**Hand-over after the visit to the hotel and diner group**

They serve breakfast at about 60 sites and want a countertop electric waffle baker that makes two round waffles at once. Their household units die within months, and batter gets into places nobody can clean. Other caterers have asked for the same thing, so plan on 2,000 a year.

**Output.** At least 25 waffles an hour, each at least 160 mm across and 11 mm thick. Each side has its own switch, so that one can stay off on quiet days. Baking is at about 200 °C; their technician wants to set it anywhere from 175 to 205 °C.

**Duty.** 150 waffles a day, 300 days a year, for five years without rewiring.

**Space.** The bay is 560 mm wide. Front to back there is 500 mm, counting handles and the cord entry. A shelf hangs 480 mm above the counter, and lids must open fully under it. One person carries the baker to the sink area, so 16 kg at most.

**Supply.** 120 V, from a 20 A outlet (NEMA 5-20). The continuous load may not exceed 16 A.

**Handling.** The cook has a ladle in one hand. A lid must lift with 15 N or less and stay up by itself. People lean on things: allow 100 N down on the handle of a shut lid and a 50 N shove against an open one.

**Cleaning.** The baking surfaces must come off without tools. Overflow must be caught, at least 0.5 litre of it, in something that comes out for washing without tools. Wet cloths and grease are everywhere.

**Standards.** UL 197 and NSF/ANSI 4.

**Price.** They compare us with units at about $1,000, so factory cost should stay under $450.

---

**What the kitchen asks of it**

Two waffles at a time with a 3 minute bake and a minute for ladling and lifting out gives 2 × 15 = 30 an hour. The outlet allows 16 A, or 1,920 W. Four bought ring heaters of 448 W, one behind each baking face, draw 1,792 W, or 14.9 A. Each waffle then gets 896 W, which is 161 kJ in 3 minutes. If I assume 150 g of batter, heating it by 80 K takes about 36 kJ and boiling off 50 g of water 113 kJ. That fits with little to spare, so both faces need their own heater. Losses come on top; the minute between bakes adds 54 kJ towards them.

The mechanical cases are 100 N on a shut handle, 50 N against an open lid, and five years of opening: 150 × 300 × 5 / 2 = 112,500 times for each lid.

**Where two heads can go**

A head is 194 mm across and, over its knobs, 146 mm tall. One head with its lid up reaches about 430 mm above the counter. A second stacked on it would take that to 576 mm, through the shelf. One behind the other adds 194 mm to a depth of about 435 mm, also too much. Side by side on 247 mm centres they fit a body 502 mm wide.

The electrics could lie in a flat box under the heads, but there they would sit below the heat and the batter. I put them behind a wall that slopes 25° from upright, at the back of a low deck. The heads hang from this wall over the deck. Deck, wall and top are one folded sheet, so no seam crosses the surface that gets wet.

**Aluminium or iron**

Iron holds heat well, but it is heavy. The grid floors (3.5 mm thick, 171 mm across) and the shells' plan area (3 mm, 187 mm across) come to about 163 cm³ for each half, or 650 cm³ in all. In iron that adds 650 × 4.5 g = 2.9 kg to a baker that I estimate at 14.6 kg, which breaks the 16 kg limit. Shells and grids are therefore A380 aluminium, and the grids get a PTFE coat.

**Carrying a head that someone leans on**

The middle of the handle is 263 mm from the pivot and the head's centre 111 mm. With 100 N on the handle and a head of about 3.5 kg, the moment at the hinge is near 30 Nm. A stop at the hinge, with a lever of about 14 mm, would see 2.1 kN. Instead the lower grid's knob stands on the drip tray under the head's centre. It takes 100 × 263 / 111 + 34 = 271 N, and the hinge only 137 N.

A bare 1.2 mm deck would not carry that. A channel of 50 × 14 × 1.5 mm under each knob, 238 mm long, sees 16 Nm. With a second moment of 1,727 mm⁴ and 10.9 mm to the edge, this is 101 MPa, half the yield of 304.

The tray has to leave past those knobs. Their domes rise 7 mm from tip to edge, and the tray's rim stands 5.2 mm above its floor, so the rim runs under the dome and lifts the head as it passes. I estimate 25 N to pull the tray out and 45 N to push it back, with the lids open.

**The lid and its stop**

A lid weighs about 18 N, so lifting it takes 18 × 111 / 263 = 8 N. That needs no spring or counterweight. The lid opens 91°, just past upright, and lands on a pad between the bracket's ears. Its weight then lies about 18 mm behind the pivot and holds it there. The price is a short heel: a 50 N shove becomes 50 × 263 / 14, or nearly 1 kN, on the pad.

**Wires through a joint that turns**

A loose loop of cable behind each head would collect batter and flex at one point. I lead the wires through the hinge. Each shell has one knuckle, half the arm's width, and turns with a hollow bushing in the bracket's ear. A 10 mm dowel joins the two bushings into one axle. Leads come from the wall through a 12.7 mm stainless conduit and the bushing, then through a 7.2 mm hole in the arm. They are fine-stranded and twist along the conduit's straight.

Where the conduit enters the bushing, grease alone would let water run to the mains wiring. An FKM O-ring of 12.42 × 1.78 mm, made for 200 °C, therefore sits in a groove of the bushing. The groove leaves it 1.45 mm, so it is squeezed by 0.33 mm. Its heat and wear in the turning hinge are still to be tested.

At the wall the conduit stands in its collar with 0.15 mm of play all round, and the collar's mouth faces 25° upward, so water would run in there too. Nothing turns at this end, so a bead of heat-proof, food-grade silicone is to close it; the model doesn't have it yet.

Because the knuckle sits on one side only, a shell turned over puts its knuckle beside the other's. Upper and lower shells can share a die, with one slide changed for the front lug.

**Grids off by hand, heaters left behind**

One knob with a 1/4-20 stud goes through each shell into the grid's hub and draws the grid against the heater. It engages 12 mm, so nine and a half turns free it. Two gabled ribs on the hub find a keyhole in the heater plate and turn the grid square. A hollow M12 fitting keeps heater and plate in the shell while the grid is at the sink. For the lower grid, the cook raises the lower half by a small front knob.

A platinum probe must touch a grid that comes and goes, so a spring presses it there: 3.3 mm of compression at 1.6 N/mm is about 5 N. Each side has its own switch and control board, set from 165 to 215 °C. Every heater has a manual-reset cut-out for 300 °C in series, for the day a relay welds.

**Making 2,000 a year**

That means 8,000 shells and 8,000 grids, which pays for die casting, and the $450 aim is why one grid fits all four places and one die serves both shells. The castings need draft, even walls and slides for knuckle and lug. Grids are faced at the heater's seat and tapped.

A drawn cabinet would need its own press tools. I laser-cut and fold it instead, with every inside radius equal to the sheet's thickness, and spot-weld the sides, stiffeners and foot brackets. Heater plates and bridges are stamped, bushings turned, fittings cold-headed, and knobs moulded in phenolic on metal inserts. Heaters, cut-outs, probes, switches, feet, O-rings, cord fittings and fasteners are bought.

**Order of assembly**

1. Weld the cabinet, its sides, stiffeners, collars and studs. Lay in the tray.
2. Wire each heater unit on the bench.
3. Slide the plate with the four wall studs into the hinge bracket. Pin a bare lower shell there, lay the O-ring in its bushing, draw the leads out through arm and bushing, and fit heater unit, fitting, grid, knobs and conduit. Then do the same with the upper shell, which gets the dowel first and a handle in place of the front knob.
4. Offer each head to the wall, pull its leads through, and tighten four nuts and two collar screws. Run a bead of silicone round each conduit where it enters its collar.
5. Fit switches and boards, then the bottom panel with its foot brackets welded on. Wire up, test, calibrate and close the rear; its panel slides down between body and brackets.

**Check against the brief**

The model that follows still lacks six things: a catch for the lid, cooler knobs and handle, a prop for the lower half, a handle that bears 100 N at its tip, tight corners on the tray, and the silicone at the collars. Several guard against injury, and all of them hold up its release.

- Output of 25 an hour: to be tested; 30 by the cycle above.
- Waffle: met, measured over its ribs. The face is 178 mm across. The lid closes at a slight angle, so thickness runs from 12.9 mm at the front to 13.9 mm at the back. The centre panel is thinner, about 7 mm.
- Separate sides: met.
- Setting from 175 to 205 °C: to be tested at calibration; designed for 165 to 215 °C.
- Five years without rewiring: to be tested.
- Width 502 mm, depth about 435 mm from handle to cord gland, or 490 mm to the rear feet, height about 430 mm with a lid up: met.
- Mass: estimated at 14.6 kg; to be tested on a scale.
- Supply: met at the heaters' rated power, 14.9 A of 16 A. Heaters 7% above their rating would use up the rest, so the order must hold their tolerance below that.
- Lift: about 8 N on the estimated mass; to be tested.
- Staying up: not met safely. The lid stays up, but only about 1 N at the handle starts it shut. A knock would drop it hot on a hand, so the hinge needs a sprung catch that one hand can free; its force has to be worked out.
- 100 N on a shut handle: met at its middle, but not at its tip. The deck holds, and the baker does not tip: 100 N × 62 mm is 6 Nm about the front feet, against about 19 Nm from its weight with the lids shut. One weak place is the 6 mm neck of the handle's steel boss, at 100 × 48 / 21.2 = 226 MPa if its shoulder gives no help. That is about the yield of annealed 303, so the boss is of hardened 17-4 PH, which yields above 700 MPa but is dearer. The other is the coil's 3.5 mm wire where it leaves the boss: 100 × 20 / 4.21 = 475 MPa with the load at the middle, but 100 × 66 / 4.21 = 1,570 MPa at the tip, about where such spring wire yields. A longer boss or thicker wire has to be worked out before release.
- 50 N against an open lid: to be tested. I estimate 60 to 90 MPa at the knuckle's root. With both lids open the shove also tips the baker back: 50 N × 381 mm is 19 Nm. With the rear feet under the body, its 140 N would act only about 130 mm ahead of them, or 18 Nm. Cleaning is worse: without the tray's 10 N and the grids' 18 N, and with the lower halves up too, I estimate 112 N at 100 mm, or 11 Nm. Two brackets therefore carry these feet 80 mm further back. With the brackets' own 3 N, 143 N × 207 mm is 30 Nm. In cleaning, 115 N × 177 mm is 20 Nm, so little above 19 that it must be tested in that state. As the baker starts to tip, each bracket carries 72 N at 58 mm behind the body. On its section of 36 × 3 mm that is 77 MPa, well under half the yield of 304.
- Grids off without tools: met.
- Overflow: not met as drawn. The tray has room for 489 × 237 × 5.2 mm, or 0.6 litre, and slides out by hand, but its folded corners are open slits. They must be welded tight and ground smooth.
- Wet cloths and grease: to be tested by splashing; the wiring must stay dry behind O-rings, silicone and switch boots.
- UL 197 and NSF/ANSI 4: to be tested.
- Cost: not costed, so $450 isn't shown; parts, labour and tooling have to be added up for 2,000 a year. The shared die, the common grid and the folded cabinet serve it.

Two more weak spots cannot stay. Knobs and handle will run at roughly 70 to 120 °C, so cooks need a cloth. They must be better insulated from the hot metal, and tests must show that a bare hand can hold them. How much heat reaches them, and what stops it, has to be worked out. A raised lower half has to be held up. If it slips it falls on a hand, so it needs a prop that locks by itself. Its place, its strength and the way to free it have to be worked out.

Two others stay open. The lower knobs stand in whatever the tray catches, and cooks grip them to free the grids. The hotel group must be asked whether wiping them first will do; if not, the heads need another rest. The hole in the arm is tight: a 5.6 mm bundle in a sleeve with a 6 mm bore, because a wider hole would thicken the casting around it. If a trial shows that the leads can't be drawn through unhurt, hole and casting must grow.

design.py (build123d, millimetres) builds the pieces and their assembly, and ends with product, the parts list, where each made piece names the folder of its shop programs. Its other words: bodies: what moves as one, the first standing still; joins: how the copies of a body hold; joints: a tree, each at 0 in the pose drawn; holds_by: the pair that keeps a setting, or hand, or load; stops: copies that meet at the end of a range; cables: drawn only; order: each copy with the way it comes from, and how far; show: about six seconds of the product at work; yearly: how many are made in a year; spec: the ratings, loads, sizes and flows of such a product; tolerances: datums, sizes and fits that matter, by piece. Part 1 of 2:

FILE: design.py
from math import atan, cos, degrees, hypot, radians, sin, tan

from build123d import *


# Cabinet; every inside bend radius is one sheet thickness
WIDTH, DEPTH, FLOOR, DECK, TOP = 502, 349, 9.5, 44, 166
WALL_FOOT, TILT = 248, 25
SHEET, THIN = 1.2, 1.0
FLANGE, LIP, RETURN = 14, 16, 18
BACK = DEPTH - SHEET
TRAY_DEPTH, TRAY_Y, TRAY_LEG, TRAY_FLARE = 250, 125.5, 7, 45
SWITCH_X, SWITCH_S, SWITCH_HOLE, THROW = 222, 41, 12.3, 25
SWITCH_BUSH, SWITCH_PITCH, LEVER_Z = 11.9, 0.794, 6  # 15/32-32 bush
SWITCH_TABS, SWITCH_BACK = (5.5, 11), -30
LABEL_W, LABEL_H, LABEL_T = 24, 40, 0.5
PILOT, CLEAR, SCREW_IN = 2.7, 4.8, 8.5  # No. 6 sheet-metal screws
SCREW_X = WIDTH / 2 - SCREW_IN
SIDE_SCREWS_Y, SIDE_SCREWS_Z = (65, 175, 285), (30, 105)
FRONT_SCREW, TOP_SCREW = (0, 11), (0, TOP - 9)
SILL_SCREWS = [(x, FLOOR + 9) for x in (-80, 80)]
BOTTOM_SCREWS = [(x, y) for x in (-SCREW_X, SCREW_X) for y in SIDE_SCREWS_Y]
REAR_SCREWS = [TOP_SCREW, *SILL_SCREWS, *[(x, z) for x in (-SCREW_X, SCREW_X) for z in SIDE_SCREWS_Z]]
FOOT_BAR_W, FOOT_BAR_T, FOOT_BAR_Y, REAR_FOOT_Y, FOOT_R = 36, 3, 250, 407, 9.5  # brackets carry the rear feet behind the body
FRONT_FEET = [(-230, 36), (230, 36)]
REAR_FEET = [(-218, REAR_FOOT_Y), (218, REAR_FOOT_Y)]
GLAND_X, GLAND_Z, GLAND_HOLE, GLAND_D, GLAND_PITCH, CORD = -147, 31, 22.2, 21.3, 1.814, 11  # 1/2 NPT cord entry
CHANNEL_W, CHANNEL_H, CHANNEL_T = 50, 14, 1.5  # stiffeners behind each hinge and under the deck
WALL_CHANNEL, DECK_CHANNEL = (-58, 68), (5, 243)
EARTH_STUDS = [(0, -40), (-50, 45), (50, 45)]

# Hinge
HEAD_X, JOINT, REACH, ARM, OPEN = 123.5, 118, 41.5, 111, 91
PIVOT, KNUCKLE_R, RELIEF_R, KNUCKLE_IN, KNUCKLE_OUT = 15, 12.5, 13, 0.15, 19.2
ARM_W, HEEL, HEEL_TOP, HEEL_DRAFT = 38, 6, 15.5, 2
SET_X, SET_ANGLE = 10.5, 12
DOG_D, DOG_L, SET_L, DIMPLE_D, DIMPLE_DEPTH = 3.5, 1.5, 6, 3.6, 1.4  # the set screw's dog point keys the bushing
PASSAGE, PASSAGE_X, PASSAGE_L = 7.2, 18.5, 44  # wire way through the arm
WINDOW, WINDOW_EASE = 8, 0.6  # the bushing opens into it, with room inside the leads' bend
PASSAGE_ANGLE, PASSAGE_SLANT, LEAD_BEND = 41, 50, 15  # from the joint, from the pivot's axis, radius of the turn
BRACKET_W, BRACKET_GAP, BRACKET_BASE, BRACKET_LOW, EAR_R = 53, 38, 3, -29.5, 12
GROOVE_X, GROOVE_W, GROOVE_DEPTH = 22.7, 2, 1.2
BAR_BACK, BAR_S, BAR_RELIEF, BASE_RELIEF, PAD_X = 21, (-14, 2), 2.5, 5, 5  # stop bar between the ears
PIN_D, PIN_L, PIN_SEAT, PIN_DEPTH = 10, 14, 10.05, 7  # a dowel joins the two bushings into one axle
STUD_X, STUD_S, STUD_EDGE = 11, (-21.5, 23.5), 7.2
STUDS = [(x, s) for x in (-STUD_X, STUD_X) for s in STUD_S]
STUD_HOLE, STUD_CLEAR, STUD_PLATE_T = 5.5, 6, 1.5
BUSH_D, BUSH_HEAD, BUSH_SHANK, BUSH_X, BUSH_PLAY, BUSH_BORE = 25, 16, 25.9, 26.3, 0.06, 9.5
BUSH_NOSE, BUSH_NOSE_L, BUSH_NOSE_R = 7.5, 6, 8
BORE_DEPTH, BORE_LEAD, DRILL_POINT = 27.3, 1, 1.7  # the wire bore is blind: solid metal parts it from the dowel's seat
DIMPLE_FLOOR = (PIVOT - BUSH_PLAY) / 2 - DIMPLE_DEPTH
TUBE, TUBE_WALL, TUBE_R, SOCKET, SOCKET_DEPTH = 12.7, 1.5, 20, 13, 11
SEAL_D, SEAL_W, SEAL_L, SEAL_Z = 15.6, 2.4, 1.8, 8  # groove in the bushing's socket, and the squeezed O-ring's length
COLLAR_X, COLLAR_D, COLLAR_H, COLLAR_SPIGOT, COLLAR_TAIL = 104.5, 19, 14, 13, 3
CONDUIT_RUN = COLLAR_X - TUBE_R - (BUSH_X + BUSH_HEAD - SOCKET_DEPTH) - 1
CONDUIT_RISE = REACH - TUBE_R - (COLLAR_H - SOCKET_DEPTH) - 1
COLLAR_SCREW_Z = 9  # a set screw from below clamps the conduit and earths it

# One half of a head: z from the joint outward, +y toward the hinge
SHELL_R, BOWL_R, CREASE_R, SEAT_R, SHELL_WALL = 96.5, 93.5, 70, 13, 3
RIM, BEAD, CREASE, CROWN = 5, 9, 37.5, 45
WEIR_IN, WEIR_OUT, WEIR_H, RIM_GAP = 93, 94.5, 1.8, 0.6  # an upstand on the rim, under the grid's drip lip
GUTTER_Y, GUTTER_W, GUTTER_DEPTH, LUG_GUTTER = 95, 3, 2, 4.5  # gutters lead drips off the lug and the arm
ARM_HOLLOW = (9.5, 103.5)
DRAIN_D, DRAIN_Z, DRAINS = 5, 15, [(-28, 0), (28, 0), (ARM_HOLLOW[0], 100.5)]  # weep holes in the base, clear of its knob
GATE_TRIM = 0.5  # flat on each rim where the gate is ground off
LUG_Y, LUG_Z, LUG_R, LUG_DEPTH, HANDLE_RISE = -104, 16.5, 11, 14, 6
GRID_R, BAKE_R, GRID_FLOOR, GRID_BACK = 97, 89, 7, 10.5
GRID_RIM = RIM - RIM_GAP  # clear of the shell, so that the knob draws the grid onto the heater
GRID_FACE = 0.6  # behind the pivot's plane, so that the rims meet at the front and steam leaves at the back
SHUT = 2 * degrees(atan(GRID_FACE / (ARM + GRID_R)))
UPRIGHT = OPEN - SHUT
STUD_FIRST, STUD_PITCH, STUD_BASE, STUD_DRAFT, STUD_H, FIELD_R = 9.6, 11.8, 10.2, 22, 6, 85.5
PANEL_L, PANEL_W, PANEL_H, TILE, TILE_PITCH = 100, 29, 3, 12, 16
HUB_Z, HUB_FLOOR, HUB_KEY_R, HUB_KEY_W, HUB_KEY_TIP = 24, 10, 22, 4.4, 1.2
SEAT_IN, SEAT_OUT = 49.5, 87.5  # the heater's seat is faced flat
HEATER_OD, HEATER_ID, HEATER_T, HEATER_STUD_X = 152, 100, 8, 63
PLATE_R, PLATE_Z, POST_R, KEY_R, KEY_ANGLE = 84, GRID_BACK + HEATER_T, 72, 82, 245
KEYHOLE_D, KEYHOLE_W, PLUNGER_HOLE = 25, 5, 11
LEAD_SLOT = (20, 10)  # the sprung contact's lead crosses it aslant, clear of the edges over its whole travel
GUARD_Y, GUARD_W, GUARD_L = 81, 28, 8  # a tab of the plate covers the leads where they leave the arm
PLATE_TOP = PLATE_Z + THIN
BOSS_Z, BRIDGE_W, BRIDGE_SPAN, BRIDGE_FOOT = 29, 44, 30, 14
TERMINAL, CUTOUT, EARTH, CONTACT, CONTACT_LEAD = (13, 62), (-26, 33), (34, 30), (17, 12), (17, 39)
CUTOUT_TAB, CUTOUT_TAB_Z, CUTOUT_TURN = 14.35, 7.5, 20  # turned so that its lead loops clear of the shell's post
FITTING_D, FITTING_PITCH, FITTING_L, FITTING_AF, FITTING_HEAD, FITTING_BORE = 12, 1.5, 16.5, 17, 3, 7
FITTING_BLANK, FITTING_NECK, FITTING_RELIEF = 11, 3.5, 3.5  # the thread is rolled
FITTING_CONE, FITTING_CONE_L = 12.3, 1.2  # under the head: it centres the bridge, so that the plate's keyhole meets the grid's ribs
CONTACT_NUT, CONTACT_LUG, SPRING_OD, SPRING_WIRE = 2.5, 0.8, 9, 0.8
SPRING_Z = GRID_BACK + 2 * CONTACT_NUT + CONTACT_LUG
SPRING_L = BOSS_Z - THIN - SPRING_Z

# Knobs, on 1/4-20 UNC threads, and handle
UNC, UNC_PITCH = 6.35, 1.27
KNOB_R, KNOB_NECK_R, KNOB_NECK, KNOB_BAND, KNOB_RIBS = 24, 12.7, 12, 21, 60
KNOB_H = JOINT - CROWN - DECK - THIN  # the lower knob stands on the tray and carries the head
KNOB_SLOPE = 25  # the tray's rim slides under the dome and lifts it
KNOB_STUD, KNOB_BOLT = 33, 50.8
FRONT_R, FRONT_EDGE, FRONT_H, SPACER_L = 11.5, 19.5, 23, 12.7
SPACER_WALL = 3  # it centres on the stud and bears on the knob's insert
FRONT_STUD, INSERT_R, INSERT_DEPTH, INSERT_L = 31.75, 4.3, 9, 10.5
COIL_WIRE, COIL_PITCH, COIL_START = 3.5, 6.35, 1.8
COIL_RADII = (8, 8, 8, 8, 8, 10, 13, 15.3, 16.6, 17, 16.8, 16, 14.5, 12.3, 9.5, 7.5)  # at each whole turn
COIL_TURNS = 14.5
BOSS_D, BOSS_L, BOSS_STUD, BOSS_GROOVE = 15.5, 28, 14, 2.2
BOSS_THREAD, BOSS_PITCH, BOSS_RELIEF = 7.94, 1.411, 6  # 5/16-18 UNC
BOSS_ROOT = 2 * COIL_RADII[0] - COIL_WIRE + 0.06
COIL_GRIP = 0.35  # the neck is wound so much smaller than drawn: it opens when screwed on, and locks when turned back

# Temperature control, behind the wall
BOARD_L, BOARD_W, BOARD_T, BOARD_R, BOARD_POST = 100, 70, 1.6, 2, 20
BOARD_HOLES = [(x, y) for x in (-44, 44) for y in (-29, 29)]
PADS = {"line": -34, "neutral": -26.5, "return": -16, "heat": -8.5, "probe": 26, "probe return": 31.08}
PADS_Y, FUSE_PEG = -28, (-30.25, -15)

# Wiring; depths are behind the wall's face
WIRE_BEND = 3.5  # least radius, in diameters of the wire
LOOM_S, LOOM_DEPTH, LOAD_DEPTH, FEED_DEPTH = -62, 34, 50, 59

UP = (Align.CENTER, Align.CENTER, Align.MIN)
DOWN = (Align.CENTER, Align.CENTER, Align.MAX)


def polar(length, angle):
    return Vector(length * cos(radians(angle)), length * sin(radians(angle)))


def wall_point(z, inset=0):
    """(y, z) on the sloping wall, or inset behind its face."""
    return WALL_FOOT + (z - DECK) * tan(radians(TILT)) + inset / cos(radians(TILT)), z


NORMAL = Vector(0, -cos(radians(TILT)), sin(radians(TILT)))
HINGE_Y = wall_point(JOINT, -REACH)[0]
WALL = Plane(Vector(0, HINGE_Y, JOINT) - NORMAL * REACH, x_dir=(1, 0, 0), z_dir=NORMAL)
SET_WAY = Vector(0, -sin(radians(SET_ANGLE)), -cos(radians(SET_ANGLE)))
SET_SEAT = Plane(Vector(-SET_X, ARM, 0) + SET_WAY * KNUCKLE_R, x_dir=(1, 0, 0), z_dir=SET_WAY)
PASSAGE_WAY = Vector(0, -cos(radians(PASSAGE_ANGLE)), sin(radians(PASSAGE_ANGLE)))
WIRE_TURN = Plane((-PASSAGE_X, ARM, 0), x_dir=(1, 0, 0), z_dir=Vector(1, 0, 0).cross(PASSAGE_WAY)).location
PASSAGE_AXIS = WIRE_TURN * Rot(0, 0, PASSAGE_SLANT) * Rot(0, 90, 0)
BUSH = Plane((-BUSH_X, ARM, 0), x_dir=PASSAGE_WAY, z_dir=(-1, 0, 0)).location
COLLAR_SEAT = Pos(0, -COLLAR_D / 2, COLLAR_SCREW_Z) * Rot(90, 0, 0)
KNOB_LUG, HANDLE_LUG = (Pos(0, LUG_Y, LUG_Z) * Rot(90 - rise, 0, 0) for rise in (0, HANDLE_RISE))


def strip(points, t):
    """Section of a sheet that is folded along these mid-line points."""
    with BuildSketch() as section:
        with BuildLine():
            FilletPolyline(*points, radius=1.5 * t)
        trace(line_width=t)
    return section.sketch


def flange(a, b, leg, t, angle=90, flare=0):
    """Bend and leg that turn up from the edge a-b of a sheet lying on z = 0, to the left of that edge."""
    along = Vector(b) - Vector(a)
    edge = Plane(Vector(a), x_dir=along, z_dir=(0, 0, 1))
    root = edge * Pos(0, 0, 2 * t) * Rot(-angle, 0, 0) * Pos(0, 0, -2 * t)
    with BuildPart() as part:
        with BuildSketch(Plane(edge * Rot(90, 0, 0))):
            Rectangle(along.length, t, align=Align.MIN)
        revolve(axis=Axis(Vector(a) + (0, 0, 2 * t), -along), revolution_arc=angle)
        with BuildSketch(Plane(root)):
            Polygon((0, 0), (-flare, -leg), (along.length + flare, -leg), (along.length, 0), align=None)
        extrude(amount=t)
    return part.part


def turned(*outline):
    """A round piece about z from its half section."""
    with BuildPart() as part:
        with BuildSketch(Plane.XZ):
            Polygon(*outline, align=None)
        revolve(axis=Axis.Z)
    return part.part


def make_cabinet():
    h = SHEET / 2
    path = [(RETURN, FLOOR - h), (h, FLOOR - h), (h, DECK - h), wall_point(DECK - h, h),
            wall_point(TOP - h, h), (BACK - h, TOP - h), (BACK - h, TOP - LIP)]
    with BuildPart() as part:
        with BuildSketch(Plane.YZ):
            add(strip(path, SHEET))
        extrude(amount=WIDTH / 2, both=True)
        with BuildSketch(WALL):
            with Locations((-HEAD_X, 0), (HEAD_X, 0)):
                with Locations(*STUDS):
                    Circle(STUD_CLEAR / 2)
                with Locations((-COLLAR_X, 0), (COLLAR_X, 0)):
                    Circle(COLLAR_SPIGOT / 2 + 0.15)
            with Locations((-SWITCH_X, SWITCH_S), (SWITCH_X, SWITCH_S)):
                Circle(SWITCH_HOLE / 2)
        extrude(amount=-SHEET, mode=Mode.SUBTRACT)
        with Locations((*FRONT_SCREW, FLOOR)):
            Hole(CLEAR / 2, SHEET)
        with Locations(Plane.XZ.offset(-BACK)), Locations(TOP_SCREW):
            Hole(PILOT / 2, SHEET)
    return part.part


def make_left_side():
    """Drawn flat, x to the rear and y up; its flanges turn inward, under the cabinet."""
    inset, leg = 3 * SHEET, FLANGE - 2 * SHEET
    low, rear = FLOOR + inset, BACK - 2 * SHEET
    corners = [(inset, low), (rear, low), (rear, TOP - inset), wall_point(TOP - inset, inset),
               wall_point(DECK - inset, inset), (inset, DECK - inset)]
    toe, heel, back, crest, foot, nose = map(Vector, corners)
    up_wall, forward, gap = polar(1, 90 - TILT), Vector(-1, 0), 10
    with BuildPart() as part:
        with BuildSketch():
            Polygon(*corners, align=None)
            a, b = foot + up_wall * (gap - 1.5), foot + forward * (gap - 1.5)
            Polygon(foot, a, a + polar(2.2, 180 - TILT), wall_point(DECK - 1.4, 1.4), b + (0, 2.2), b, align=None)
        extrude(amount=SHEET)
        for a, b in [(toe, heel), (heel, (rear, TOP - LIP - 1)), (back, crest), (crest, foot + up_wall * gap),
                     (foot + forward * gap, nose), (nose, toe)]:
            add(flange(a, b, leg, SHEET))
        with Locations(*[Pos(y, FLOOR + SHEET, SCREW_IN) * Rot(90, 0, 0) for y in SIDE_SCREWS_Y],
                       *[Pos(BACK, z, SCREW_IN) * Rot(0, 90, 0) for z in SIDE_SCREWS_Z]):
            Hole(PILOT / 2, SHEET)
    return part.part


def make_right_side():
    return mirror(make_left_side(), Plane.XY)


def make_bottom_panel():
    half, sill, edge = WIDTH / 2, WIDTH / 2 - FLANGE - 1, BACK - 2 * SHEET
    with BuildPart() as part:
        with BuildSketch():
            with BuildLine():
                Polyline((0, 4), (sill, 4), (sill, RETURN + 4), (half, RETURN + 4), (half, edge), (0, edge))
                mirror(about=Plane.YZ)
            make_face()
            with Locations(*BOTTOM_SCREWS):
                Circle(CLEAR / 2, mode=Mode.SUBTRACT)
            with Locations(FRONT_SCREW):
                Circle(PILOT / 2, mode=Mode.SUBTRACT)
            with Locations(*FRONT_FEET):
                Circle(5.4 / 2, mode=Mode.SUBTRACT)  # M4 clinch nuts
        extrude(amount=SHEET)
        add(flange((sill, edge), (-sill, edge), LIP - 2 * SHEET, SHEET))
        rear = Plane((0, BACK, -FLOOR), x_dir=(1, 0, 0), z_dir=(0, -1, 0))
        with BuildSketch(rear):  # tab for the strain relief
            with Locations((GLAND_X, FLOOR + LIP)):
                Trapezoid(60, 25, 65, align=(Align.CENTER, Align.MIN))
        extrude(amount=SHEET)
        with Locations(rear):
            with Locations((GLAND_X, GLAND_Z)):
                Hole(GLAND_HOLE / 2, SHEET)
            with Locations(*SILL_SCREWS):
                Hole(PILOT / 2, SHEET)
    return part.part


def make_foot_bracket():
    """Lies under the bottom panel, and behind the rear panel steps up by its thickness, so that all feet are alike."""
    h = FOOT_BAR_T / 2
    with BuildPart() as part:
        with BuildSketch(Plane.YZ):
            add(strip([(FOOT_BAR_Y, -h), (DEPTH + 3, -h), (DEPTH + 9, h), (REAR_FOOT_Y + FOOT_R, h)], FOOT_BAR_T))
        extrude(amount=FOOT_BAR_W / 2, both=True)
        fillet(part.edges().filter_by(Axis.Z).group_by(Axis.Y)[-1], 5)
        with Locations((0, REAR_FOOT_Y, FOOT_BAR_T)):
            Hole(5.4 / 2, FOOT_BAR_T)  # M4 clinch nut
    return part.part


def make_rear_panel():
    with BuildPart() as part:
        with BuildSketch():
            with Locations((0, (FLOOR + TOP) / 2)):
                RectangleRounded(WIDTH - 4, TOP - FLOOR, 2)
            with Locations((GLAND_X, FLOOR)):
                SlotCenterToCenter(2 * (GLAND_Z - FLOOR), 32, rotation=90, mode=Mode.SUBTRACT)
            with Locations(*REAR_SCREWS):
                Circle(CLEAR / 2, mode=Mode.SUBTRACT)
        extrude(amount=SHEET)
    return part.part


def channel(start, end, holes=()):
    h, x = CHANNEL_T / 2, (CHANNEL_W - CHANNEL_T) / 2
    with BuildPart() as part:
        with BuildSketch(Plane.XZ.offset(-end)):
            add(strip([(-x, CHANNEL_H), (-x, h), (x, h), (x, CHANNEL_H)], CHANNEL_T))
        extrude(amount=end - start)
        if holes:
            with Locations(*holes):
                Hole(STUD_CLEAR / 2, CHANNEL_T)
    return part.part


def make_wall_stiffener():
    return channel(*WALL_CHANNEL, STUDS)


def make_deck_stiffener():
    return channel(*DECK_CHANNEL)


def make_drip_tray():
    run = TRAY_LEG * cos(radians(TRAY_FLARE))
    rim = run + 2 * THIN * sin(radians(TRAY_FLARE))
    x, y = WIDTH / 2 - rim, TRAY_DEPTH / 2 - rim
    corners = [(-x, -y), (x, -y), (x, y), (-x, y)]
    with BuildPart() as part:
        Box(2 * x, 2 * y, THIN, align=UP)
        for a, b in zip(corners, corners[1:] + corners[:1]):
            add(flange(a, b, TRAY_LEG, THIN, TRAY_FLARE, flare=run + 0.4))
    return part.part


def make_label_plate():
    with BuildPart() as part:
        with BuildSketch():
            RectangleRounded(LABEL_W, LABEL_H, 0.5)
            Circle(SWITCH_HOLE / 2, mode=Mode.SUBTRACT)
        extrude(amount=LABEL_T)
    return part.part


def make_collar():
    r, spigot, bore, floor = COLLAR_D / 2, COLLAR_SPIGOT / 2, BUSH_BORE / 2, COLLAR_H - SOCKET_DEPTH
    with BuildPart() as part:
        add(turned((bore, -COLLAR_TAIL), (spigot - 0.4, -COLLAR_TAIL), (spigot, 0.4 - COLLAR_TAIL), (spigot, 0), (r, 0),
                   (r, COLLAR_H - 1.5), (r - 1.5, COLLAR_H), (SOCKET / 2, COLLAR_H), (SOCKET / 2, floor), (bore, floor)))
        with Locations(COLLAR_SEAT):
            Hole(1.5, 5)  # M3
    return part.part


def elbow(d, wall, rise, radius, run):
    """A tube that comes up z and leaves along -x; its origin is the corner of the two straights."""
    with BuildPart() as part:
        with BuildLine(Plane.XZ):
            FilletPolyline((0, -rise), (0, 0), (-run, 0), radius=radius)
        with BuildSketch(Plane.XY.offset(-rise)):
            Circle(d / 2)
            Circle(d / 2 - wall, mode=Mode.SUBTRACT)
        sweep()
    return part.part


def make_conduit():
    return elbow(TUBE, TUBE_WALL, TUBE_R + CONDUIT_RISE, TUBE_R, TUBE_R + CONDUIT_RUN)

def make_bushing():
    """The dowel's seat is a closed ring, and the set screw bears on the solid behind it."""
    r, shank, bore, floor = BUSH_D / 2, (PIVOT - BUSH_PLAY) / 2, BUSH_BORE / 2, BUSH_HEAD - SOCKET_DEPTH
    end, seat = BUSH_HEAD - BORE_DEPTH, PIN_DEPTH - BUSH_SHANK
    with BuildPart() as part:
        with BuildSketch(Plane.XZ):
            with BuildLine():
                nose = RadiusArc((r, BUSH_HEAD - BUSH_NOSE_L), (BUSH_NOSE, BUSH_HEAD), -BUSH_NOSE_R)
                Polyline(nose @ 1, (SOCKET / 2, BUSH_HEAD), (SOCKET / 2, SEAL_Z + SEAL_W), (SEAL_D / 2, SEAL_Z + SEAL_W),
                         (SEAL_D / 2, SEAL_Z), (SOCKET / 2, SEAL_Z), (SOCKET / 2, floor), (bore + BORE_LEAD, floor), (bore, floor - BORE_LEAD),
                         (bore, end), (0, end - DRILL_POINT), (0, seat + DRILL_POINT), (bore, seat), (PIN_SEAT / 2, seat),
                         (PIN_SEAT / 2, -BUSH_SHANK), (shank - 0.5, -BUSH_SHANK), (shank, 0.5 - BUSH_SHANK), (shank, 0), (r, 0), nose @ 0)
            make_face()
        revolve(axis=Axis.Z)
        with BuildSketch(Plane(BUSH.inverse() * PASSAGE_AXIS)):
            with Locations((0, WINDOW_EASE / 2)):
                SlotCenterToCenter(WINDOW_EASE, WINDOW, rotation=90)
        extrude(amount=PIVOT, mode=Mode.SUBTRACT)
        with Locations(BUSH.inverse() * SET_SEAT.location):
            Hole(DIMPLE_D / 2, KNUCKLE_R - DIMPLE_FLOOR)
    return part.part


def heel_line(side, turn):
    """Two points on the heel of the lid (side 1) or the base (-1), turned up from level, as (s, n) of the wall."""
    ends = [Vector(HEEL - (z - HEEL_TOP) * tan(radians(HEEL_DRAFT)), side * z) for z in (8, 17.5)]
    return [p.rotate(Axis.Z, TILT - 90 - turn) + Vector(0, REACH) for p in ends]


def bracket_window():
    """The opening in the base through which the back of the stop bar is cast."""
    with BuildPart() as part:
        with BuildSketch(Plane.XY.offset(BAR_BACK)):
            with Locations((0, sum(BAR_S) / 2)):
                Rectangle(BRACKET_GAP + 1.5, BAR_S[1] - BAR_S[0] + 1)
        extrude(amount=-BAR_BACK, taper=-3)
        with BuildSketch(Plane.XY.offset(BAR_BACK)):
            with Locations((0, sum(BAR_S) / 2 - 0.5)):
                RectangleRounded(BRACKET_GAP + 1, 8, 2)
        extrude(amount=3.5, taper=15)
        fillet(part.edges().group_by(Axis.Z)[-1], 0.8)
    return part.part

def bracket_casting():
    """z is square to the wall, y runs up it."""
    axis = Vector(0, REACH)
    crest, chin = axis + polar(EAR_R, TILT), axis + polar(EAR_R, 185)
    top = (crest.X + crest.Y * tan(radians(TILT)), 0)
    with BuildPart() as part:
        with BuildSketch(Plane.YZ):
            with BuildLine():
                Polyline(crest, top, (BRACKET_LOW, 0), (BRACKET_LOW + 0.3, 5))
                RadiusArc((BRACKET_LOW + 0.3, 5), chin, -60)
                ThreePointArc(chin, axis + (0, EAR_R), crest)
            make_face()
        extrude(amount=BRACKET_W / 2, both=True)
        with BuildSketch():
            Rectangle(BRACKET_W, 100)
        extrude(amount=60, taper=0.8, mode=Mode.INTERSECT)
        with BuildSketch(Plane.XY.offset(BRACKET_BASE)):
            Rectangle(BRACKET_GAP, 100)
        extrude(amount=60, taper=-1.3, mode=Mode.SUBTRACT)
        fillet(part.edges().filter_by(Axis.Y).filter_by_position(Axis.Z, BRACKET_BASE, BRACKET_BASE), 0.7)
        end = BRACKET_GAP / 2 + 2  # the bar stays clear of the base's heel; a pad on it stops the lid beside its own ear
        for turn, length in ((UPRIGHT + BAR_RELIEF, 2 * end), (UPRIGHT, end - PAD_X)):
            with BuildSketch(Plane.YZ.offset(-end)):
                Polygon((BAR_S[0], BAR_BACK), (BAR_S[1], BAR_BACK), *heel_line(1, turn)[::-1], *heel_line(-1, -BASE_RELIEF), align=None)
                with Locations(axis):
                    Circle(RELIEF_R, mode=Mode.SUBTRACT)
            extrude(amount=length)
        add(bracket_window(), mode=Mode.SUBTRACT)
        for x in (-GROOVE_X, GROOVE_X):  # a groove round the nose of each ear
            with BuildSketch(Plane.XY.offset(REACH + 4)):
                with Locations((x, 0)):
                    Rectangle(GROOVE_W, 2 * EAR_R + 2)
            groove = extrude(amount=EAR_R, taper=-3, mode=Mode.PRIVATE)
            with Locations((x, 0, REACH)):
                core = Cylinder(EAR_R - GROOVE_DEPTH, 3 * GROOVE_W, rotation=(0, 90, 0), mode=Mode.PRIVATE)
            add(groove - core, mode=Mode.SUBTRACT)
    return part.part


def make_bracket():
    with BuildPart() as part:
        add(bracket_casting())
        with Locations((0, 0, REACH)):
            Cylinder(PIVOT / 2, BRACKET_W, rotation=(0, 90, 0), mode=Mode.SUBTRACT)
        with Locations(*STUDS):
            Hole(STUD_HOLE / 2, BRACKET_BASE)
    return part.part


def make_stud_plate():
    with BuildPart() as part:
        with BuildSketch():
            with Locations((0, sum(STUD_S) / 2)):
                RectangleRounded(2 * (STUD_X + STUD_EDGE), STUD_S[1] - STUD_S[0] + 2 * STUD_EDGE, 1)
            with Locations(*STUDS):
                Circle(2.5, mode=Mode.SUBTRACT)  # M5 clinch studs
        extrude(amount=STUD_PLATE_T)
    return part.part


def arm_block(inset, end):
    """The hinge arm as far as y = end, or with an inset the pocket inside it."""
    with BuildPart() as part:
        with BuildSketch(Plane.YZ):
            with BuildLine():
                back = ThreePointArc((50, 40 - inset), (95, 30 - 1.1 * inset), (ARM + HEEL, HEEL_TOP - 1.3 * inset))
                toe = ARM + HEEL + (HEEL_TOP - RIM) * tan(radians(HEEL_DRAFT))
                Polyline(back @ 1, (toe, RIM), (50, RIM), back @ 0)
            make_face()
        extrude(amount=ARM_W / 2, both=True)
        with BuildSketch(Plane.XY.offset(RIM)):
            with Locations((0, end)):
                Rectangle(ARM_W - 2 * inset, 100, align=(Align.CENTER, Align.MAX))
        extrude(amount=CROWN, taper=1.5, mode=Mode.INTERSECT)
    return part.part


def arm_hollow():
    """Cores out the side of the arm that has no knuckle"""
    with BuildPart() as part:
        with BuildSketch(Plane.XY.offset(RIM)):
            with Locations(ARM_HOLLOW):
                RectangleRounded(12.5, 13, 2)
        extrude(amount=25, taper=2)
        add(arm_block(SHELL_WALL + 0.5, ARM + 20), mode=Mode.INTERSECT)
    return part.part


def arm_core():
    """A slot from the side thins the knuckle's root"""
    with BuildPart() as part:
        with BuildSketch(Plane.YZ.offset(-KNUCKLE_OUT)):
            with Locations(Pos(ARM, 0) * Rot(0, 0, -PASSAGE_ANGLE) * Pos(-16.5, 7.2)):
                SlotCenterToCenter(11, 6)
        extrude(amount=17, taper=1.5)
    return part.part


def gutters():
    with BuildPart() as part:
        with BuildSketch(Plane.YZ):
            Polygon((GUTTER_Y, RIM), (GUTTER_Y + GUTTER_W, RIM), (GUTTER_Y + 0.8, RIM + GUTTER_DEPTH), (GUTTER_Y + 0.2, RIM + GUTTER_DEPTH), align=None)
            with Locations((-GUTTER_Y - LUG_GUTTER / 2, RIM)):
                Trapezoid(LUG_GUTTER, LUG_GUTTER, 78, align=(Align.CENTER, Align.MIN))
        extrude(amount=ARM_W / 2 + 1, both=True)
    return part.part


def knuckle_relief():
    """Room under the arm for the other half's knuckle; it widens for the die's slide."""
    with BuildPart() as part:
        with Locations(Plane.YZ.offset(-KNUCKLE_IN)), Locations((ARM, 0)):
            Cone(RELIEF_R, RELIEF_R + 0.45, 25, align=UP)
    return part.part


def knuckle_outline():
    with BuildSketch() as outline:
        with Locations((ARM, 0)):
            Circle(KNUCKLE_R)
            Polygon((0, 0), (0, RIM), (-KNUCKLE_R - 0.45, RIM), polar(KNUCKLE_R, 185), align=None)
    return outline.sketch


def lug_outline():
    with BuildSketch() as outline:
        with BuildLine():
            top = CenterArc((0, 0), LUG_R, 2, 176)
            Polyline(top @ 1, (-LUG_R - 0.4, RIM - LUG_Z), (LUG_R + 0.4, RIM - LUG_Z), top @ 0)
        make_face()
    return outline.sketch


def shell_casting(lug):
    """Upper and lower shell come from one die; only the slide that forms the lug's face is changed."""
    inner, w = BOWL_R - SHELL_WALL, SHELL_WALL
    with BuildPart() as part:
        with BuildSketch(Plane.XZ) as section:
            with BuildLine():
                Polyline((SEAT_R, CROWN), (0, CROWN), (0, RIM), (SHELL_R, RIM), (SHELL_R - 0.2, BEAD), (BOWL_R, BEAD))
                RadiusArc((BOWL_R, BEAD), (CREASE_R, CREASE), -29)
                RadiusArc((CREASE_R, CREASE), (SEAT_R, CROWN), -320)
            make_face()
            fillet(section.vertices().sort_by_distance((BOWL_R, BEAD))[0], 0.8)
        body = revolve(axis=Axis.Z)
        add(arm_block(0, ARM + 20))
        with BuildSketch(KNOB_LUG * Pos(0, 0, 2)):
            add(lug_outline())
        extrude(amount=-26)
        split(bisect_by=Plane(lug), keep=Keep.BOTTOM)
        with BuildSketch(Plane.XZ):
            with BuildLine():
                Polyline((SEAT_R, CROWN - w), (0, CROWN - w), (0, RIM), (inner + 0.5, RIM), (inner + 0.2, BEAD))
                RadiusArc((inner + 0.2, BEAD), (CREASE_R - 0.6, CREASE - w), -26.5)
                RadiusArc((CREASE_R - 0.6, CREASE - w), (SEAT_R, CROWN - w), -317)
            make_face()
        revolve(axis=Axis.Z, mode=Mode.SUBTRACT)
        with BuildPart(mode=Mode.SUBTRACT):  # lug and arm are cored out as far as the upstand
            with BuildSketch(Plane.XY.offset(RIM)):
                with Locations((0, -BAKE_R)):
                    Rectangle(20, 12)
            extrude(amount=5, taper=3)
            add(arm_block(w, SHELL_R))
            with Locations((0, 0, RIM)):
                Cone(WEIR_IN, WEIR_IN - 1, CROWN, align=UP, mode=Mode.INTERSECT)
        add(gutters(), mode=Mode.SUBTRACT)
        add(arm_hollow(), mode=Mode.SUBTRACT)
        add(knuckle_relief(), mode=Mode.SUBTRACT)
        with BuildSketch(Plane.YZ.offset(-KNUCKLE_OUT)):
            add(knuckle_outline())
        extrude(amount=KNUCKLE_OUT - KNUCKLE_IN)
        add(arm_core(), mode=Mode.SUBTRACT)
        with BuildPart(mode=Mode.PRIVATE) as inside:  # boss, posts and key for the heater plate
            with Locations((0, 0, BOSS_Z)):
                Cone(10, 10.8, 15, align=UP)
            with Locations((0, 0, PLATE_TOP)), PolarLocations(POST_R, 4, 45):
                Cone(2.5, 3.4, 18, align=UP)
            with Locations(polar(KEY_R + 1, KEY_ANGLE) + (0, 0, PLATE_Z - 2)):
                Cone(3, 3.8, 16, align=UP)
        add(inside.part & body)
        fillet(part.edges(Select.NEW), 1)
        with Locations((0, 0, BOSS_Z)):
            Cone(6.8, 6.5, FITTING_RELIEF, align=UP, mode=Mode.SUBTRACT)
        add(turned((WEIR_IN, RIM), (WEIR_IN + 0.15, RIM - WEIR_H), (WEIR_OUT - 0.15, RIM - WEIR_H), (WEIR_OUT, RIM)))
        split(bisect_by=Plane.YZ.offset(SHELL_R - GATE_TRIM), keep=Keep.BOTTOM)
    return part.part


def machined_shell(lug, lug_thread):
    with BuildPart() as part:
        add(shell_casting(lug))
        Cylinder(FITTING_D / 2, CROWN, align=UP, mode=Mode.SUBTRACT)
        with Locations(Plane.YZ), Locations((ARM, 0)):
            Hole(PIVOT / 2, KNUCKLE_OUT)
        with Locations(lug):
            Hole(lug_thread / 2, 18)
        with Locations(SET_SEAT):
            CounterSinkHole(2.5, 3.5, 8, 90)
        with Locations(PASSAGE_AXIS):
            Cylinder(PASSAGE / 2, PASSAGE_L, align=UP, mode=Mode.SUBTRACT)
    return part.part


def make_upper_shell():
    return machined_shell(HANDLE_LUG, BOSS_THREAD)


def make_lower_shell():
    with BuildPart() as part:
        add(machined_shell(KNOB_LUG, UNC))
        with Locations((0, 0, DRAIN_Z)), Locations(*DRAINS):
            Cylinder(DRAIN_D / 2, CROWN, align=UP, mode=Mode.SUBTRACT)
    return part.part


def waffle_studs():
    """They stand on z = 0; the outer ones are cut back to a circle."""
    rows = [side * (STUD_FIRST + k * STUD_PITCH) for side in (-1, 1) for k in range(7)]
    places = [(x, y) for x in rows for y in rows if hypot(x, y) < BAKE_R + 1 and (abs(x) > PANEL_L / 2 or abs(y) > PANEL_W / 2)]
    with BuildPart() as stud:
        with BuildSketch():
            Rectangle(STUD_BASE, STUD_BASE)
        extrude(amount=STUD_H, taper=STUD_DRAFT)
        chamfer(stud.edges().filter_by(Plane.XY, reverse=True), 0.9)
    with BuildPart() as part:
        with Locations(*places):
            add(stud.part)
        Cone(FIELD_R, FIELD_R - 2.5, STUD_H + 1, align=UP, mode=Mode.INTERSECT)
    return part.part


def waffle_ribs():
    """The ribs that quarter the waffle and the centre panel, standing on z = 0."""
    with BuildPart() as part:
        with BuildSketch():
            for start, turn in ((PANEL_L / 2, 0), (PANEL_W / 2, 90)):
                with PolarLocations(start - 1, 2, turn):
                    Rectangle(BAKE_R + 4 - start, 6.6, align=(Align.MIN, Align.CENTER))
        extrude(amount=STUD_H, taper=21)
        Cylinder(BAKE_R + 1, STUD_H, align=UP, mode=Mode.INTERSECT)
        with BuildSketch():
            Rectangle(PANEL_L + 1, PANEL_W + 1)
        extrude(amount=PANEL_H, taper=22)
        with BuildSketch(Plane.XY.offset(PANEL_H)):  # the letters' tiles, left blank
            for count, y in ((5, 6.4), (6, -6.4)):
                with Locations((0, y)), GridLocations(TILE_PITCH, 0, count, 1):
                    RectangleRounded(TILE + 1, TILE - 1.5, 1.2)
        extrude(amount=-1.5, taper=22, mode=Mode.SUBTRACT)
    return part.part


def hub_keys():
    """Two gabled ribs find the plate's keyhole and turn the grid square as the knob draws it in"""
    half, tip = HUB_KEY_W / 2, HUB_KEY_TIP / 2
    with BuildPart() as part:
        with BuildSketch(Plane.YZ):
            with BuildLine():
                Polyline((0, GRID_BACK), (half + 0.45, GRID_BACK), (half, PLATE_TOP), (tip, HUB_Z - 0.5), (0, HUB_Z - 0.5))
                mirror(about=Plane.YZ)
            make_face()
        extrude(amount=HUB_KEY_R + 1, both=True)
        with Locations((0, 0, GRID_BACK)):
            Cone(HUB_KEY_R + 0.5, HUB_KEY_R - 0.3, HUB_Z - GRID_BACK, align=UP, mode=Mode.INTERSECT)
    return part.part


def grid_casting():
    """As cast, but for the stock on the heater's seat."""
    ring, floor, groove = HEATER_ID / 2 - 1.5, Pos(0, 0, GRID_FLOOR) * Rot(180, 0, 0), GRID_RIM - WEIR_H
    with BuildPart() as part:
        add(turned((0, GRID_FLOOR), (FIELD_R + 1.5, GRID_FLOOR), (BAKE_R - 0.4, 2.5), (BAKE_R, GRID_FACE), (GRID_R - 0.2, GRID_FACE),
                   (GRID_R, GRID_RIM), (WEIR_OUT + RIM_GAP, GRID_RIM), (WEIR_OUT + RIM_GAP - 0.15, groove),
                   (WEIR_IN - RIM_GAP + 0.15, groove), (WEIR_IN - RIM_GAP, GRID_RIM),
                   (BAKE_R + 1.6, GRID_RIM), (BAKE_R + 1.3, 8), (SEAT_OUT, GRID_BACK), (0, GRID_BACK)))
        split(bisect_by=Plane.YZ.offset(GRID_R - GATE_TRIM), keep=Keep.BOTTOM)
        with BuildPart():  # ribs, the ring that centres the heater, and the hub
            with BuildSketch(Plane.XY.offset(GRID_BACK)):
                with PolarLocations(ring / 2, 4):
                    Rectangle(ring - 3, 3)
            extrude(amount=2.5, taper=8)
            add(turned((ring - 3, GRID_BACK), (ring, GRID_BACK), (ring - 0.4, GRID_BACK + 2.5), (ring - 2.6, GRID_BACK + 2.5)))
            with Locations((0, 0, GRID_BACK)):
                Cone(7.8, 7, HUB_Z - GRID_BACK, align=UP)
            add(hub_keys())
        fillet(part.edges().filter_by_position(Axis.Z, GRID_BACK, GRID_BACK).filter_by(lambda e: e.length < 400), 0.8)
        add(floor * waffle_ribs())
        add(floor * waffle_studs())
    return part.part


def make_grid():
    with BuildPart() as part:
        add(grid_casting())
        add(turned((0, HUB_Z), (0, HUB_FLOOR - 3.5), (2.55, HUB_FLOOR - 2), (2.55, HUB_FLOOR), (UNC / 2, HUB_FLOOR),
                   (UNC / 2, HUB_Z)), mode=Mode.SUBTRACT)
    return part.part


def make_heater_plate():
    """With the grid off it guards the terminals: the bridge lies behind the keyhole, and no other opening takes a finger."""
    with BuildSketch() as keyhole:
        Circle(KEYHOLE_D / 2)
        SlotCenterToCenter(2 * HUB_KEY_R + 2, KEYHOLE_W)
        fillet(keyhole.vertices().sort_by_distance((0, 0))[:4], 1.5)
    with BuildPart() as part:
        with BuildSketch():
            Circle(PLATE_R)
            split(bisect_by=Plane.XZ.offset(-GUARD_Y))
            add(keyhole.sketch, mode=Mode.SUBTRACT)
            with Locations(polar(KEY_R + 3, KEY_ANGLE)):
                SlotCenterToCenter(6, 7, rotation=KEY_ANGLE, mode=Mode.SUBTRACT)
            with Locations((0, TERMINAL[1])):
                SlotCenterToCenter(2 * TERMINAL[0], 16, mode=Mode.SUBTRACT)
            with Locations((-HEATER_STUD_X, 0), (HEATER_STUD_X, 0), CUTOUT):
                Circle(2.4, mode=Mode.SUBTRACT)
            with Locations(CONTACT_LEAD):
                SlotOverall(*LEAD_SLOT, rotation=90, mode=Mode.SUBTRACT)
            for place, d in ((CONTACT, PLUNGER_HOLE), (EARTH, 4)):  # M4 clinch stud
                with Locations(place):
                    Circle(d / 2, mode=Mode.SUBTRACT)
        extrude(amount=THIN)
        mirror(flange((GUARD_W / 2, GUARD_Y), (-GUARD_W / 2, GUARD_Y), GUARD_L, THIN, 45), Plane.XY.offset(THIN / 2))
    return part.part


def make_bridge():
    """Its origin is on the underside of its top."""
    top, foot, end = THIN / 2, PLATE_TOP - BOSS_Z + 1.5 * THIN, BRIDGE_SPAN + BRIDGE_FOOT
    with BuildPart() as part:
        with BuildSketch(Plane.XZ):
            add(strip([(-end, foot), (-BRIDGE_SPAN, foot), (-BRIDGE_SPAN, top), (BRIDGE_SPAN, top),
                       (BRIDGE_SPAN, foot), (end, foot)], THIN))
        extrude(amount=BRIDGE_W / 2, both=True)
        fillet(part.edges().filter_by(Axis.Z).filter_by(lambda e: abs(e.center().X) > end - 1), 2)
        Hole(FITTING_D / 2 + 0.25, THIN)
        with Locations(CONTACT):
            Hole(2.75, THIN)
    return part.part


def make_fitting():
    bore, neck = FITTING_BORE / 2, FITTING_BLANK / 2
    with BuildPart() as part:
        add(turned((bore, 0), (FITTING_CONE / 2, 0), (neck, FITTING_CONE_L), (neck, FITTING_NECK), (bore, FITTING_NECK)))
        with Locations((0, 0, FITTING_NECK)):
            add(tube(FITTING_D, FITTING_BORE, FITTING_L - FITTING_NECK))
        with BuildSketch():
            RegularPolygon(FITTING_AF / 2, 6, major_radius=False)
            Circle(FITTING_BORE / 2, mode=Mode.SUBTRACT)
        extrude(amount=-FITTING_HEAD)
    return part.part


def make_knob_bolt():
    """Hexagon bolt 1/4-20 x 2, placed as it lies in the knob."""
    with BuildPart() as part:
        with Locations((0, 0, -KNOB_STUD)):
            Cylinder(UNC / 2, KNOB_BOLT, align=UP)
        with BuildSketch(Plane.XY.offset(KNOB_BOLT - KNOB_STUD)):
            RegularPolygon(11.1 / 2, 6, major_radius=False)
        extrude(amount=4)
    return part.part


def make_grid_knob():
    with BuildPart() as part:
        for z, r in ((KNOB_NECK, KNOB_R - 0.2), (KNOB_BAND, KNOB_R)):
            with BuildSketch(Plane.XY.offset(z)):
                Polygon(*[polar(r - 0.7 * (k % 2), 180 * k / KNOB_RIBS) for k in range(2 * KNOB_RIBS)], align=None)
        loft(ruled=True)
        with BuildSketch(Plane.XZ):
            with BuildLine():
                dome = Spline((0, KNOB_H), (KNOB_R - 0.9, KNOB_BAND), tangents=((1, 0), polar(1, -KNOB_SLOPE)))
                Polyline(dome @ 1, (KNOB_NECK_R, KNOB_BAND), (KNOB_NECK_R, KNOB_NECK + 6), (KNOB_NECK_R - 0.4, 0), (0, 0), dome @ 0)
            make_face()
        revolve(axis=Axis.Z)
        add(turned((KNOB_NECK_R - 0.2, KNOB_NECK - 3), (KNOB_R - 3.5, KNOB_NECK), (KNOB_R - 4.5, KNOB_NECK + 6),
                   (KNOB_NECK_R, KNOB_NECK + 6)), mode=Mode.SUBTRACT)
        add(make_knob_bolt(), mode=Mode.SUBTRACT)
    return part.part


def make_knob_insert():
    """Drawn without its knurl"""
    return turned((UNC / 2, 0), (INSERT_R, 0), (INSERT_R, INSERT_L), (0, INSERT_L), (0, INSERT_DEPTH), (UNC / 2, INSERT_DEPTH))

def make_front_knob():
    with BuildPart() as part:
        with BuildSketch(Plane.XZ):
            with BuildLine():
                neck = Polyline((0, FRONT_H), (0, 0), (6.5, 0), (6.7, 9))
                RadiusArc(neck @ 1, (FRONT_R - 0.3, FRONT_EDGE - 2), 11)
                edge = Polyline((FRONT_R - 0.3, FRONT_EDGE - 2), (FRONT_R, FRONT_EDGE), (FRONT_R - 1.5, FRONT_EDGE + 1.5))
                TangentArc((0, FRONT_H), edge @ 1, tangent=(1, 0))
            make_face()
        revolve(axis=Axis.Z)
        Cylinder(INSERT_R, INSERT_L, align=UP, mode=Mode.SUBTRACT)
    return part.part


def tube(outer, inner, length):
    return turned((inner / 2, 0), (outer / 2, 0), (outer / 2, length), (inner / 2, length))


def make_spacer():
    return tube(TUBE, TUBE - 2 * SPACER_WALL, SPACER_L)


def coil_radius(turn):
    """The coil's mean radius, so many turns from the lug."""
    k = int(turn)
    return COIL_RADII[k] + (COIL_RADII[k + 1] - COIL_RADII[k]) * (turn - k)


def make_handle():
    turns = [k / 16 for k in range(round(16 * COIL_TURNS) + 1)]
    with BuildPart() as part:
        with BuildLine():
            path = Spline(*[polar(coil_radius(t), 360 * t) + (0, 0, COIL_START + COIL_PITCH * t) for t in turns])
        with BuildSketch(Plane(path @ 0, z_dir=path % 0)):
            Circle(COIL_WIRE / 2)
        sweep(is_frenet=True)
    return part.part


def make_handle_boss():
    root, half, r = BOSS_ROOT / 2, BOSS_GROOVE / 2, BOSS_THREAD / 2
    mouth = half + 2 * tan(radians(30))
    with BuildPart() as groove:
        with BuildLine():
            Helix(COIL_PITCH, COIL_PITCH, root)
        with BuildSketch(Plane.XZ):
            Polygon((root, -half), (root + 2, -mouth), (root + 2, mouth), (root, half), align=None)
        sweep(is_frenet=True)
    with BuildPart() as part:
        add(turned((0, BOSS_L), (root - 0.3, BOSS_L), (BOSS_D / 2, BOSS_L - 1.8), (BOSS_D / 2, 1.8), (root - 0.3, 0),
                   (BOSS_RELIEF / 2, 0), (BOSS_RELIEF / 2, -2), (r, -2), (r, 0.9 - BOSS_STUD), (r - 0.9, -BOSS_STUD), (0, -BOSS_STUD)))
        for k in range(-1, 5):
            add(Pos(0, 0, COIL_START + k * COIL_PITCH) * groove.part, mode=Mode.SUBTRACT)
    return part.part


def make_contact_spring():
    return tube(SPRING_OD, SPRING_OD - 2 * SPRING_WIRE, SPRING_L)


def make_control_board():
    with BuildPart() as part:
        with BuildSketch():
            RectangleRounded(BOARD_L, BOARD_W, BOARD_R)
            with Locations(*BOARD_HOLES):
                Circle(1.6, mode=Mode.SUBTRACT)
            with Locations(FUSE_PEG):
                Circle(1.35, mode=Mode.SUBTRACT)
        extrude(amount=BOARD_T)
    return part.part

def nut(d, flats, height):
    with BuildPart() as part:
        with BuildSketch():
            RegularPolygon(flats / 2, 6, major_radius=False)
            Circle(d / 2, mode=Mode.SUBTRACT)
        extrude(amount=height)
    return part.part


def pan_screw(d, length, head, height, point=0.5):
    with BuildPart() as part:
        add(turned((0, -length), (d / 2 - point / 2, -length), (d / 2, point - length), (d / 2, 0), (head / 2, 0),
                   (head / 2, height / 2), (head / 3, height), (0, height)))
        with BuildSketch(Plane.XY.offset(height)):
            Rectangle(head / 2, d / 5)
            Rectangle(d / 5, head / 2)
        extrude(amount=-height / 2, mode=Mode.SUBTRACT)
    return part.part


def pin(d, length):
    """A dowel or a stud; a clinch stud's flush head is left off"""
    return turned((0, 0), (d / 2, 0), (d / 2, length - 0.5), (d / 2 - 0.5, length), (0, length))


def make_earth_stud():
    return turned((0, 0), (4.5, 0), (4.5, 1), (2, 1), (2, 10), (0, 10))


def make_lock_nut():
    with BuildPart() as part:
        add(tube(8.5, 4, 0.8))
        with Locations((0, 0, 0.8)):
            add(nut(4, 7, 3.2))
    return part.part


def make_hinge_nut():
    with BuildPart() as part:
        add(nut(5, 8, 4.7))
        add(turned((2.5, 4.7), (3.75, 4.7), (3.2, 6.2), (2.5, 6.2)))
    return part.part


def make_conduit_sleeve():
    """Lines collar, conduit and the bushing's head"""
    return elbow(9, 0.5, REACH + 12, TUBE_R, COLLAR_X - BUSH_X - 1)


def make_conduit_seal():
    """An O-ring, drawn as squeezed between its groove and the conduit"""
    return tube(SEAL_D, TUBE + 0.05, SEAL_L)


def make_arm_sleeve():
    """Lines the way through the arm, short of the heater plate, and turns inside the conduit's sleeve"""
    straight = BUSH_X + BUSH_HEAD - PASSAGE_X
    with BuildPart() as part:
        with BuildLine():
            FilletPolyline((-straight, 0), (0, 0), polar(PASSAGE_L - 4, PASSAGE_SLANT), radius=LEAD_BEND)
        with BuildSketch(Plane.YZ.offset(-straight)):
            Circle(PASSAGE / 2 - 0.2)
            Circle(PASSAGE / 2 - 0.6, mode=Mode.SUBTRACT)
        sweep()
    return part.part


def make_board_post():
    return turned((0, 0), (4.5, 0), (4.5, 1), (3, 1), (3, BOARD_POST), (1.5, BOARD_POST), (1.5, 10), (0, 10))


def set_screw(d, length, *point):
    with BuildPart() as part:
        add(turned((0, -length), *[(r, z - length) for r, z in point], (d / 2, 0), (0, 0)))
        with BuildSketch():
            RegularPolygon(d / 4, 6, major_radius=False)
        extrude(amount=-0.4 * d, mode=Mode.SUBTRACT)
    return part.part


def make_collar_screw():
    return set_screw(3, 3, (1.15, 0), (1.5, 0.35))


def make_set_screw():
    return set_screw(5, SET_L, (DOG_D / 2, 0), (DOG_D / 2, DOG_L), (2.5, DOG_L + 0.5))


def make_heater():
    """Drawn without the nuts on its terminals"""
    with BuildPart() as part:
        add(tube(HEATER_OD, HEATER_ID, HEATER_T))
        with Locations((0, 0, HEATER_T)):
            with Locations((-HEATER_STUD_X, 0), (HEATER_STUD_X, 0)):
                Cylinder(2, 7, align=UP)
            with Locations((-TERMINAL[0], TERMINAL[1]), TERMINAL):
                Cylinder(5.5, 4, align=UP)
                Cylinder(2, 9, align=UP)
    return part.part


def make_cutout():
    """It stays open until its button is pressed. Its two 4.8 x 6.35 tabs lie level, so that the receptacles go on along the plate."""
    with BuildPart() as part:
        Cylinder(8, 9, align=UP)
        Cylinder(2, 13, align=UP)
        Cylinder(2, 5, align=DOWN)
        with Locations((0, 0, CUTOUT_TAB_Z)):
            Box(2 * CUTOUT_TAB, 4.8, 0.8)
    return part.part


def make_ring_lug():
    with BuildPart() as part:
        with BuildSketch():
            Circle(4.5)
            Rectangle(4, 8, align=(Align.CENTER, Align.MIN))
            Circle(2.65, mode=Mode.SUBTRACT)
        extrude(amount=CONTACT_LUG)
        with Locations((0, 12, CONTACT_LUG / 2)):
            Cylinder(2, 12, rotation=(90, 0, 0))
    return part.part


def make_switch():
    """z = 0 is the wall's face."""
    with BuildPart() as part:
        with Locations((0, 0, -SHEET)):
            Box(20, 33, 20, align=DOWN)
            Cylinder(SWITCH_BUSH / 2, 6.7, align=UP)
        with Locations((0, 0, SWITCH_BACK)), GridLocations(2 * SWITCH_TABS[0], 2 * SWITCH_TABS[1], 2, 2):
            Box(6.3, 0.8, 10, align=UP)
        with Locations((0, 0, LEVER_Z)):
            Sphere(3.5, mode=Mode.SUBTRACT)
    return part.part


def make_lever():
    """Drawn with the boot's sleeve on it"""
    with BuildPart() as part:
        Sphere(5.7)
        split(bisect_by=Plane.XY.offset(2.2))
        Sphere(3.4)
        with Locations((0, 0, 16)):
            Cylinder(4.5, 13, align=DOWN)
            Sphere(4.5)
    return part.part


def make_boot():
    with BuildPart() as part:
        add(nut(SWITCH_BUSH, 16, 4))
        add(turned((SWITCH_BUSH / 2, 4), (7.5, 4), (7.3, 6), (6.5, 7.2), (SWITCH_BUSH / 2, 7.2)))
    return part.part


def make_foot():
    with BuildPart() as part:
        with BuildSketch(Plane.XZ):
            with BuildLine():
                side = RadiusArc((4, -FLOOR), (9.5, 0), -11)
                Polyline(side @ 1, (2, 0), (2, 8), (0, 8), (0, -FLOOR), side @ 0)
            make_face()
        revolve(axis=Axis.Z)
    return part.part


def make_gland():
    with BuildPart() as part:
        add(nut(CORD, 24, 13))
        with Locations((0, 0, -10)):
            add(tube(GLAND_D, CORD, 10))
    return part.part


def make_plug():
    """NEMA 5-20P."""
    with BuildPart() as part:
        Box(32, 40, 28, align=UP)
        fillet(part.edges().filter_by(Axis.Y), 8)
        with Locations((-6.35, 28, 10)):
            Box(1.5, 16, 6.35)
        with Locations((7.9, 28, 10)):
            Box(6.35, 16, 1.5)
        with Locations((0, 30, 22)):
            Cylinder(2.4, 20, rotation=(90, 0, 0))
    return part.part


# Places
HEADS = [WALL.location * Pos(x, 0) for x in (-HEAD_X, HEAD_X)]
HALF_NAMES = ["left lid", "left base", "right lid", "right base"]
HALVES = [Pos(x, HINGE_Y, JOINT) * turn * Pos(0, -ARM) for x, lid in ((-HEAD_X, UPRIGHT), (HEAD_X, -SHUT))
          for turn in (Rot(-lid, 0, 0), Rot(0, 180, 0))]
LIDS, BASES = HALVES[::2], HALVES[1::2]
FLIP = Rot(0, 180, 0)
BEHIND = Pos(0, 0, -SHEET) * FLIP
COLLARS = [head * Pos(x, 0) for head in HEADS for x in (-COLLAR_X, COLLAR_X)]
CONDUITS = [head * Rot(0, 0, a) * Pos(COLLAR_X, 0, REACH) for head in HEADS for a in (180, 0)]
BOARDS = [head * BEHIND * Pos(0, 0, BOARD_POST) for head in HEADS]
SWITCHES = [WALL.location * Pos(x, SWITCH_S) for x in (-SWITCH_X, SWITCH_X)]
LEVER = Pos(0, 0, LEVER_Z)
CUTOUT_SEAT = Pos(*CUTOUT, PLATE_TOP) * Rot(0, 0, CUTOUT_TURN)
EARTHS = [WALL.location * Pos(place) * BEHIND for place in EARTH_STUDS]
GLAND = Pos(GLAND_X, BACK, GLAND_Z) * Rot(-90, 0, 0)
PLUG = Pos(GLAND_X, DEPTH + 110, 0)

if __name__ == "__main__":
    upper, lower = make_upper_shell(), make_lower_shell()
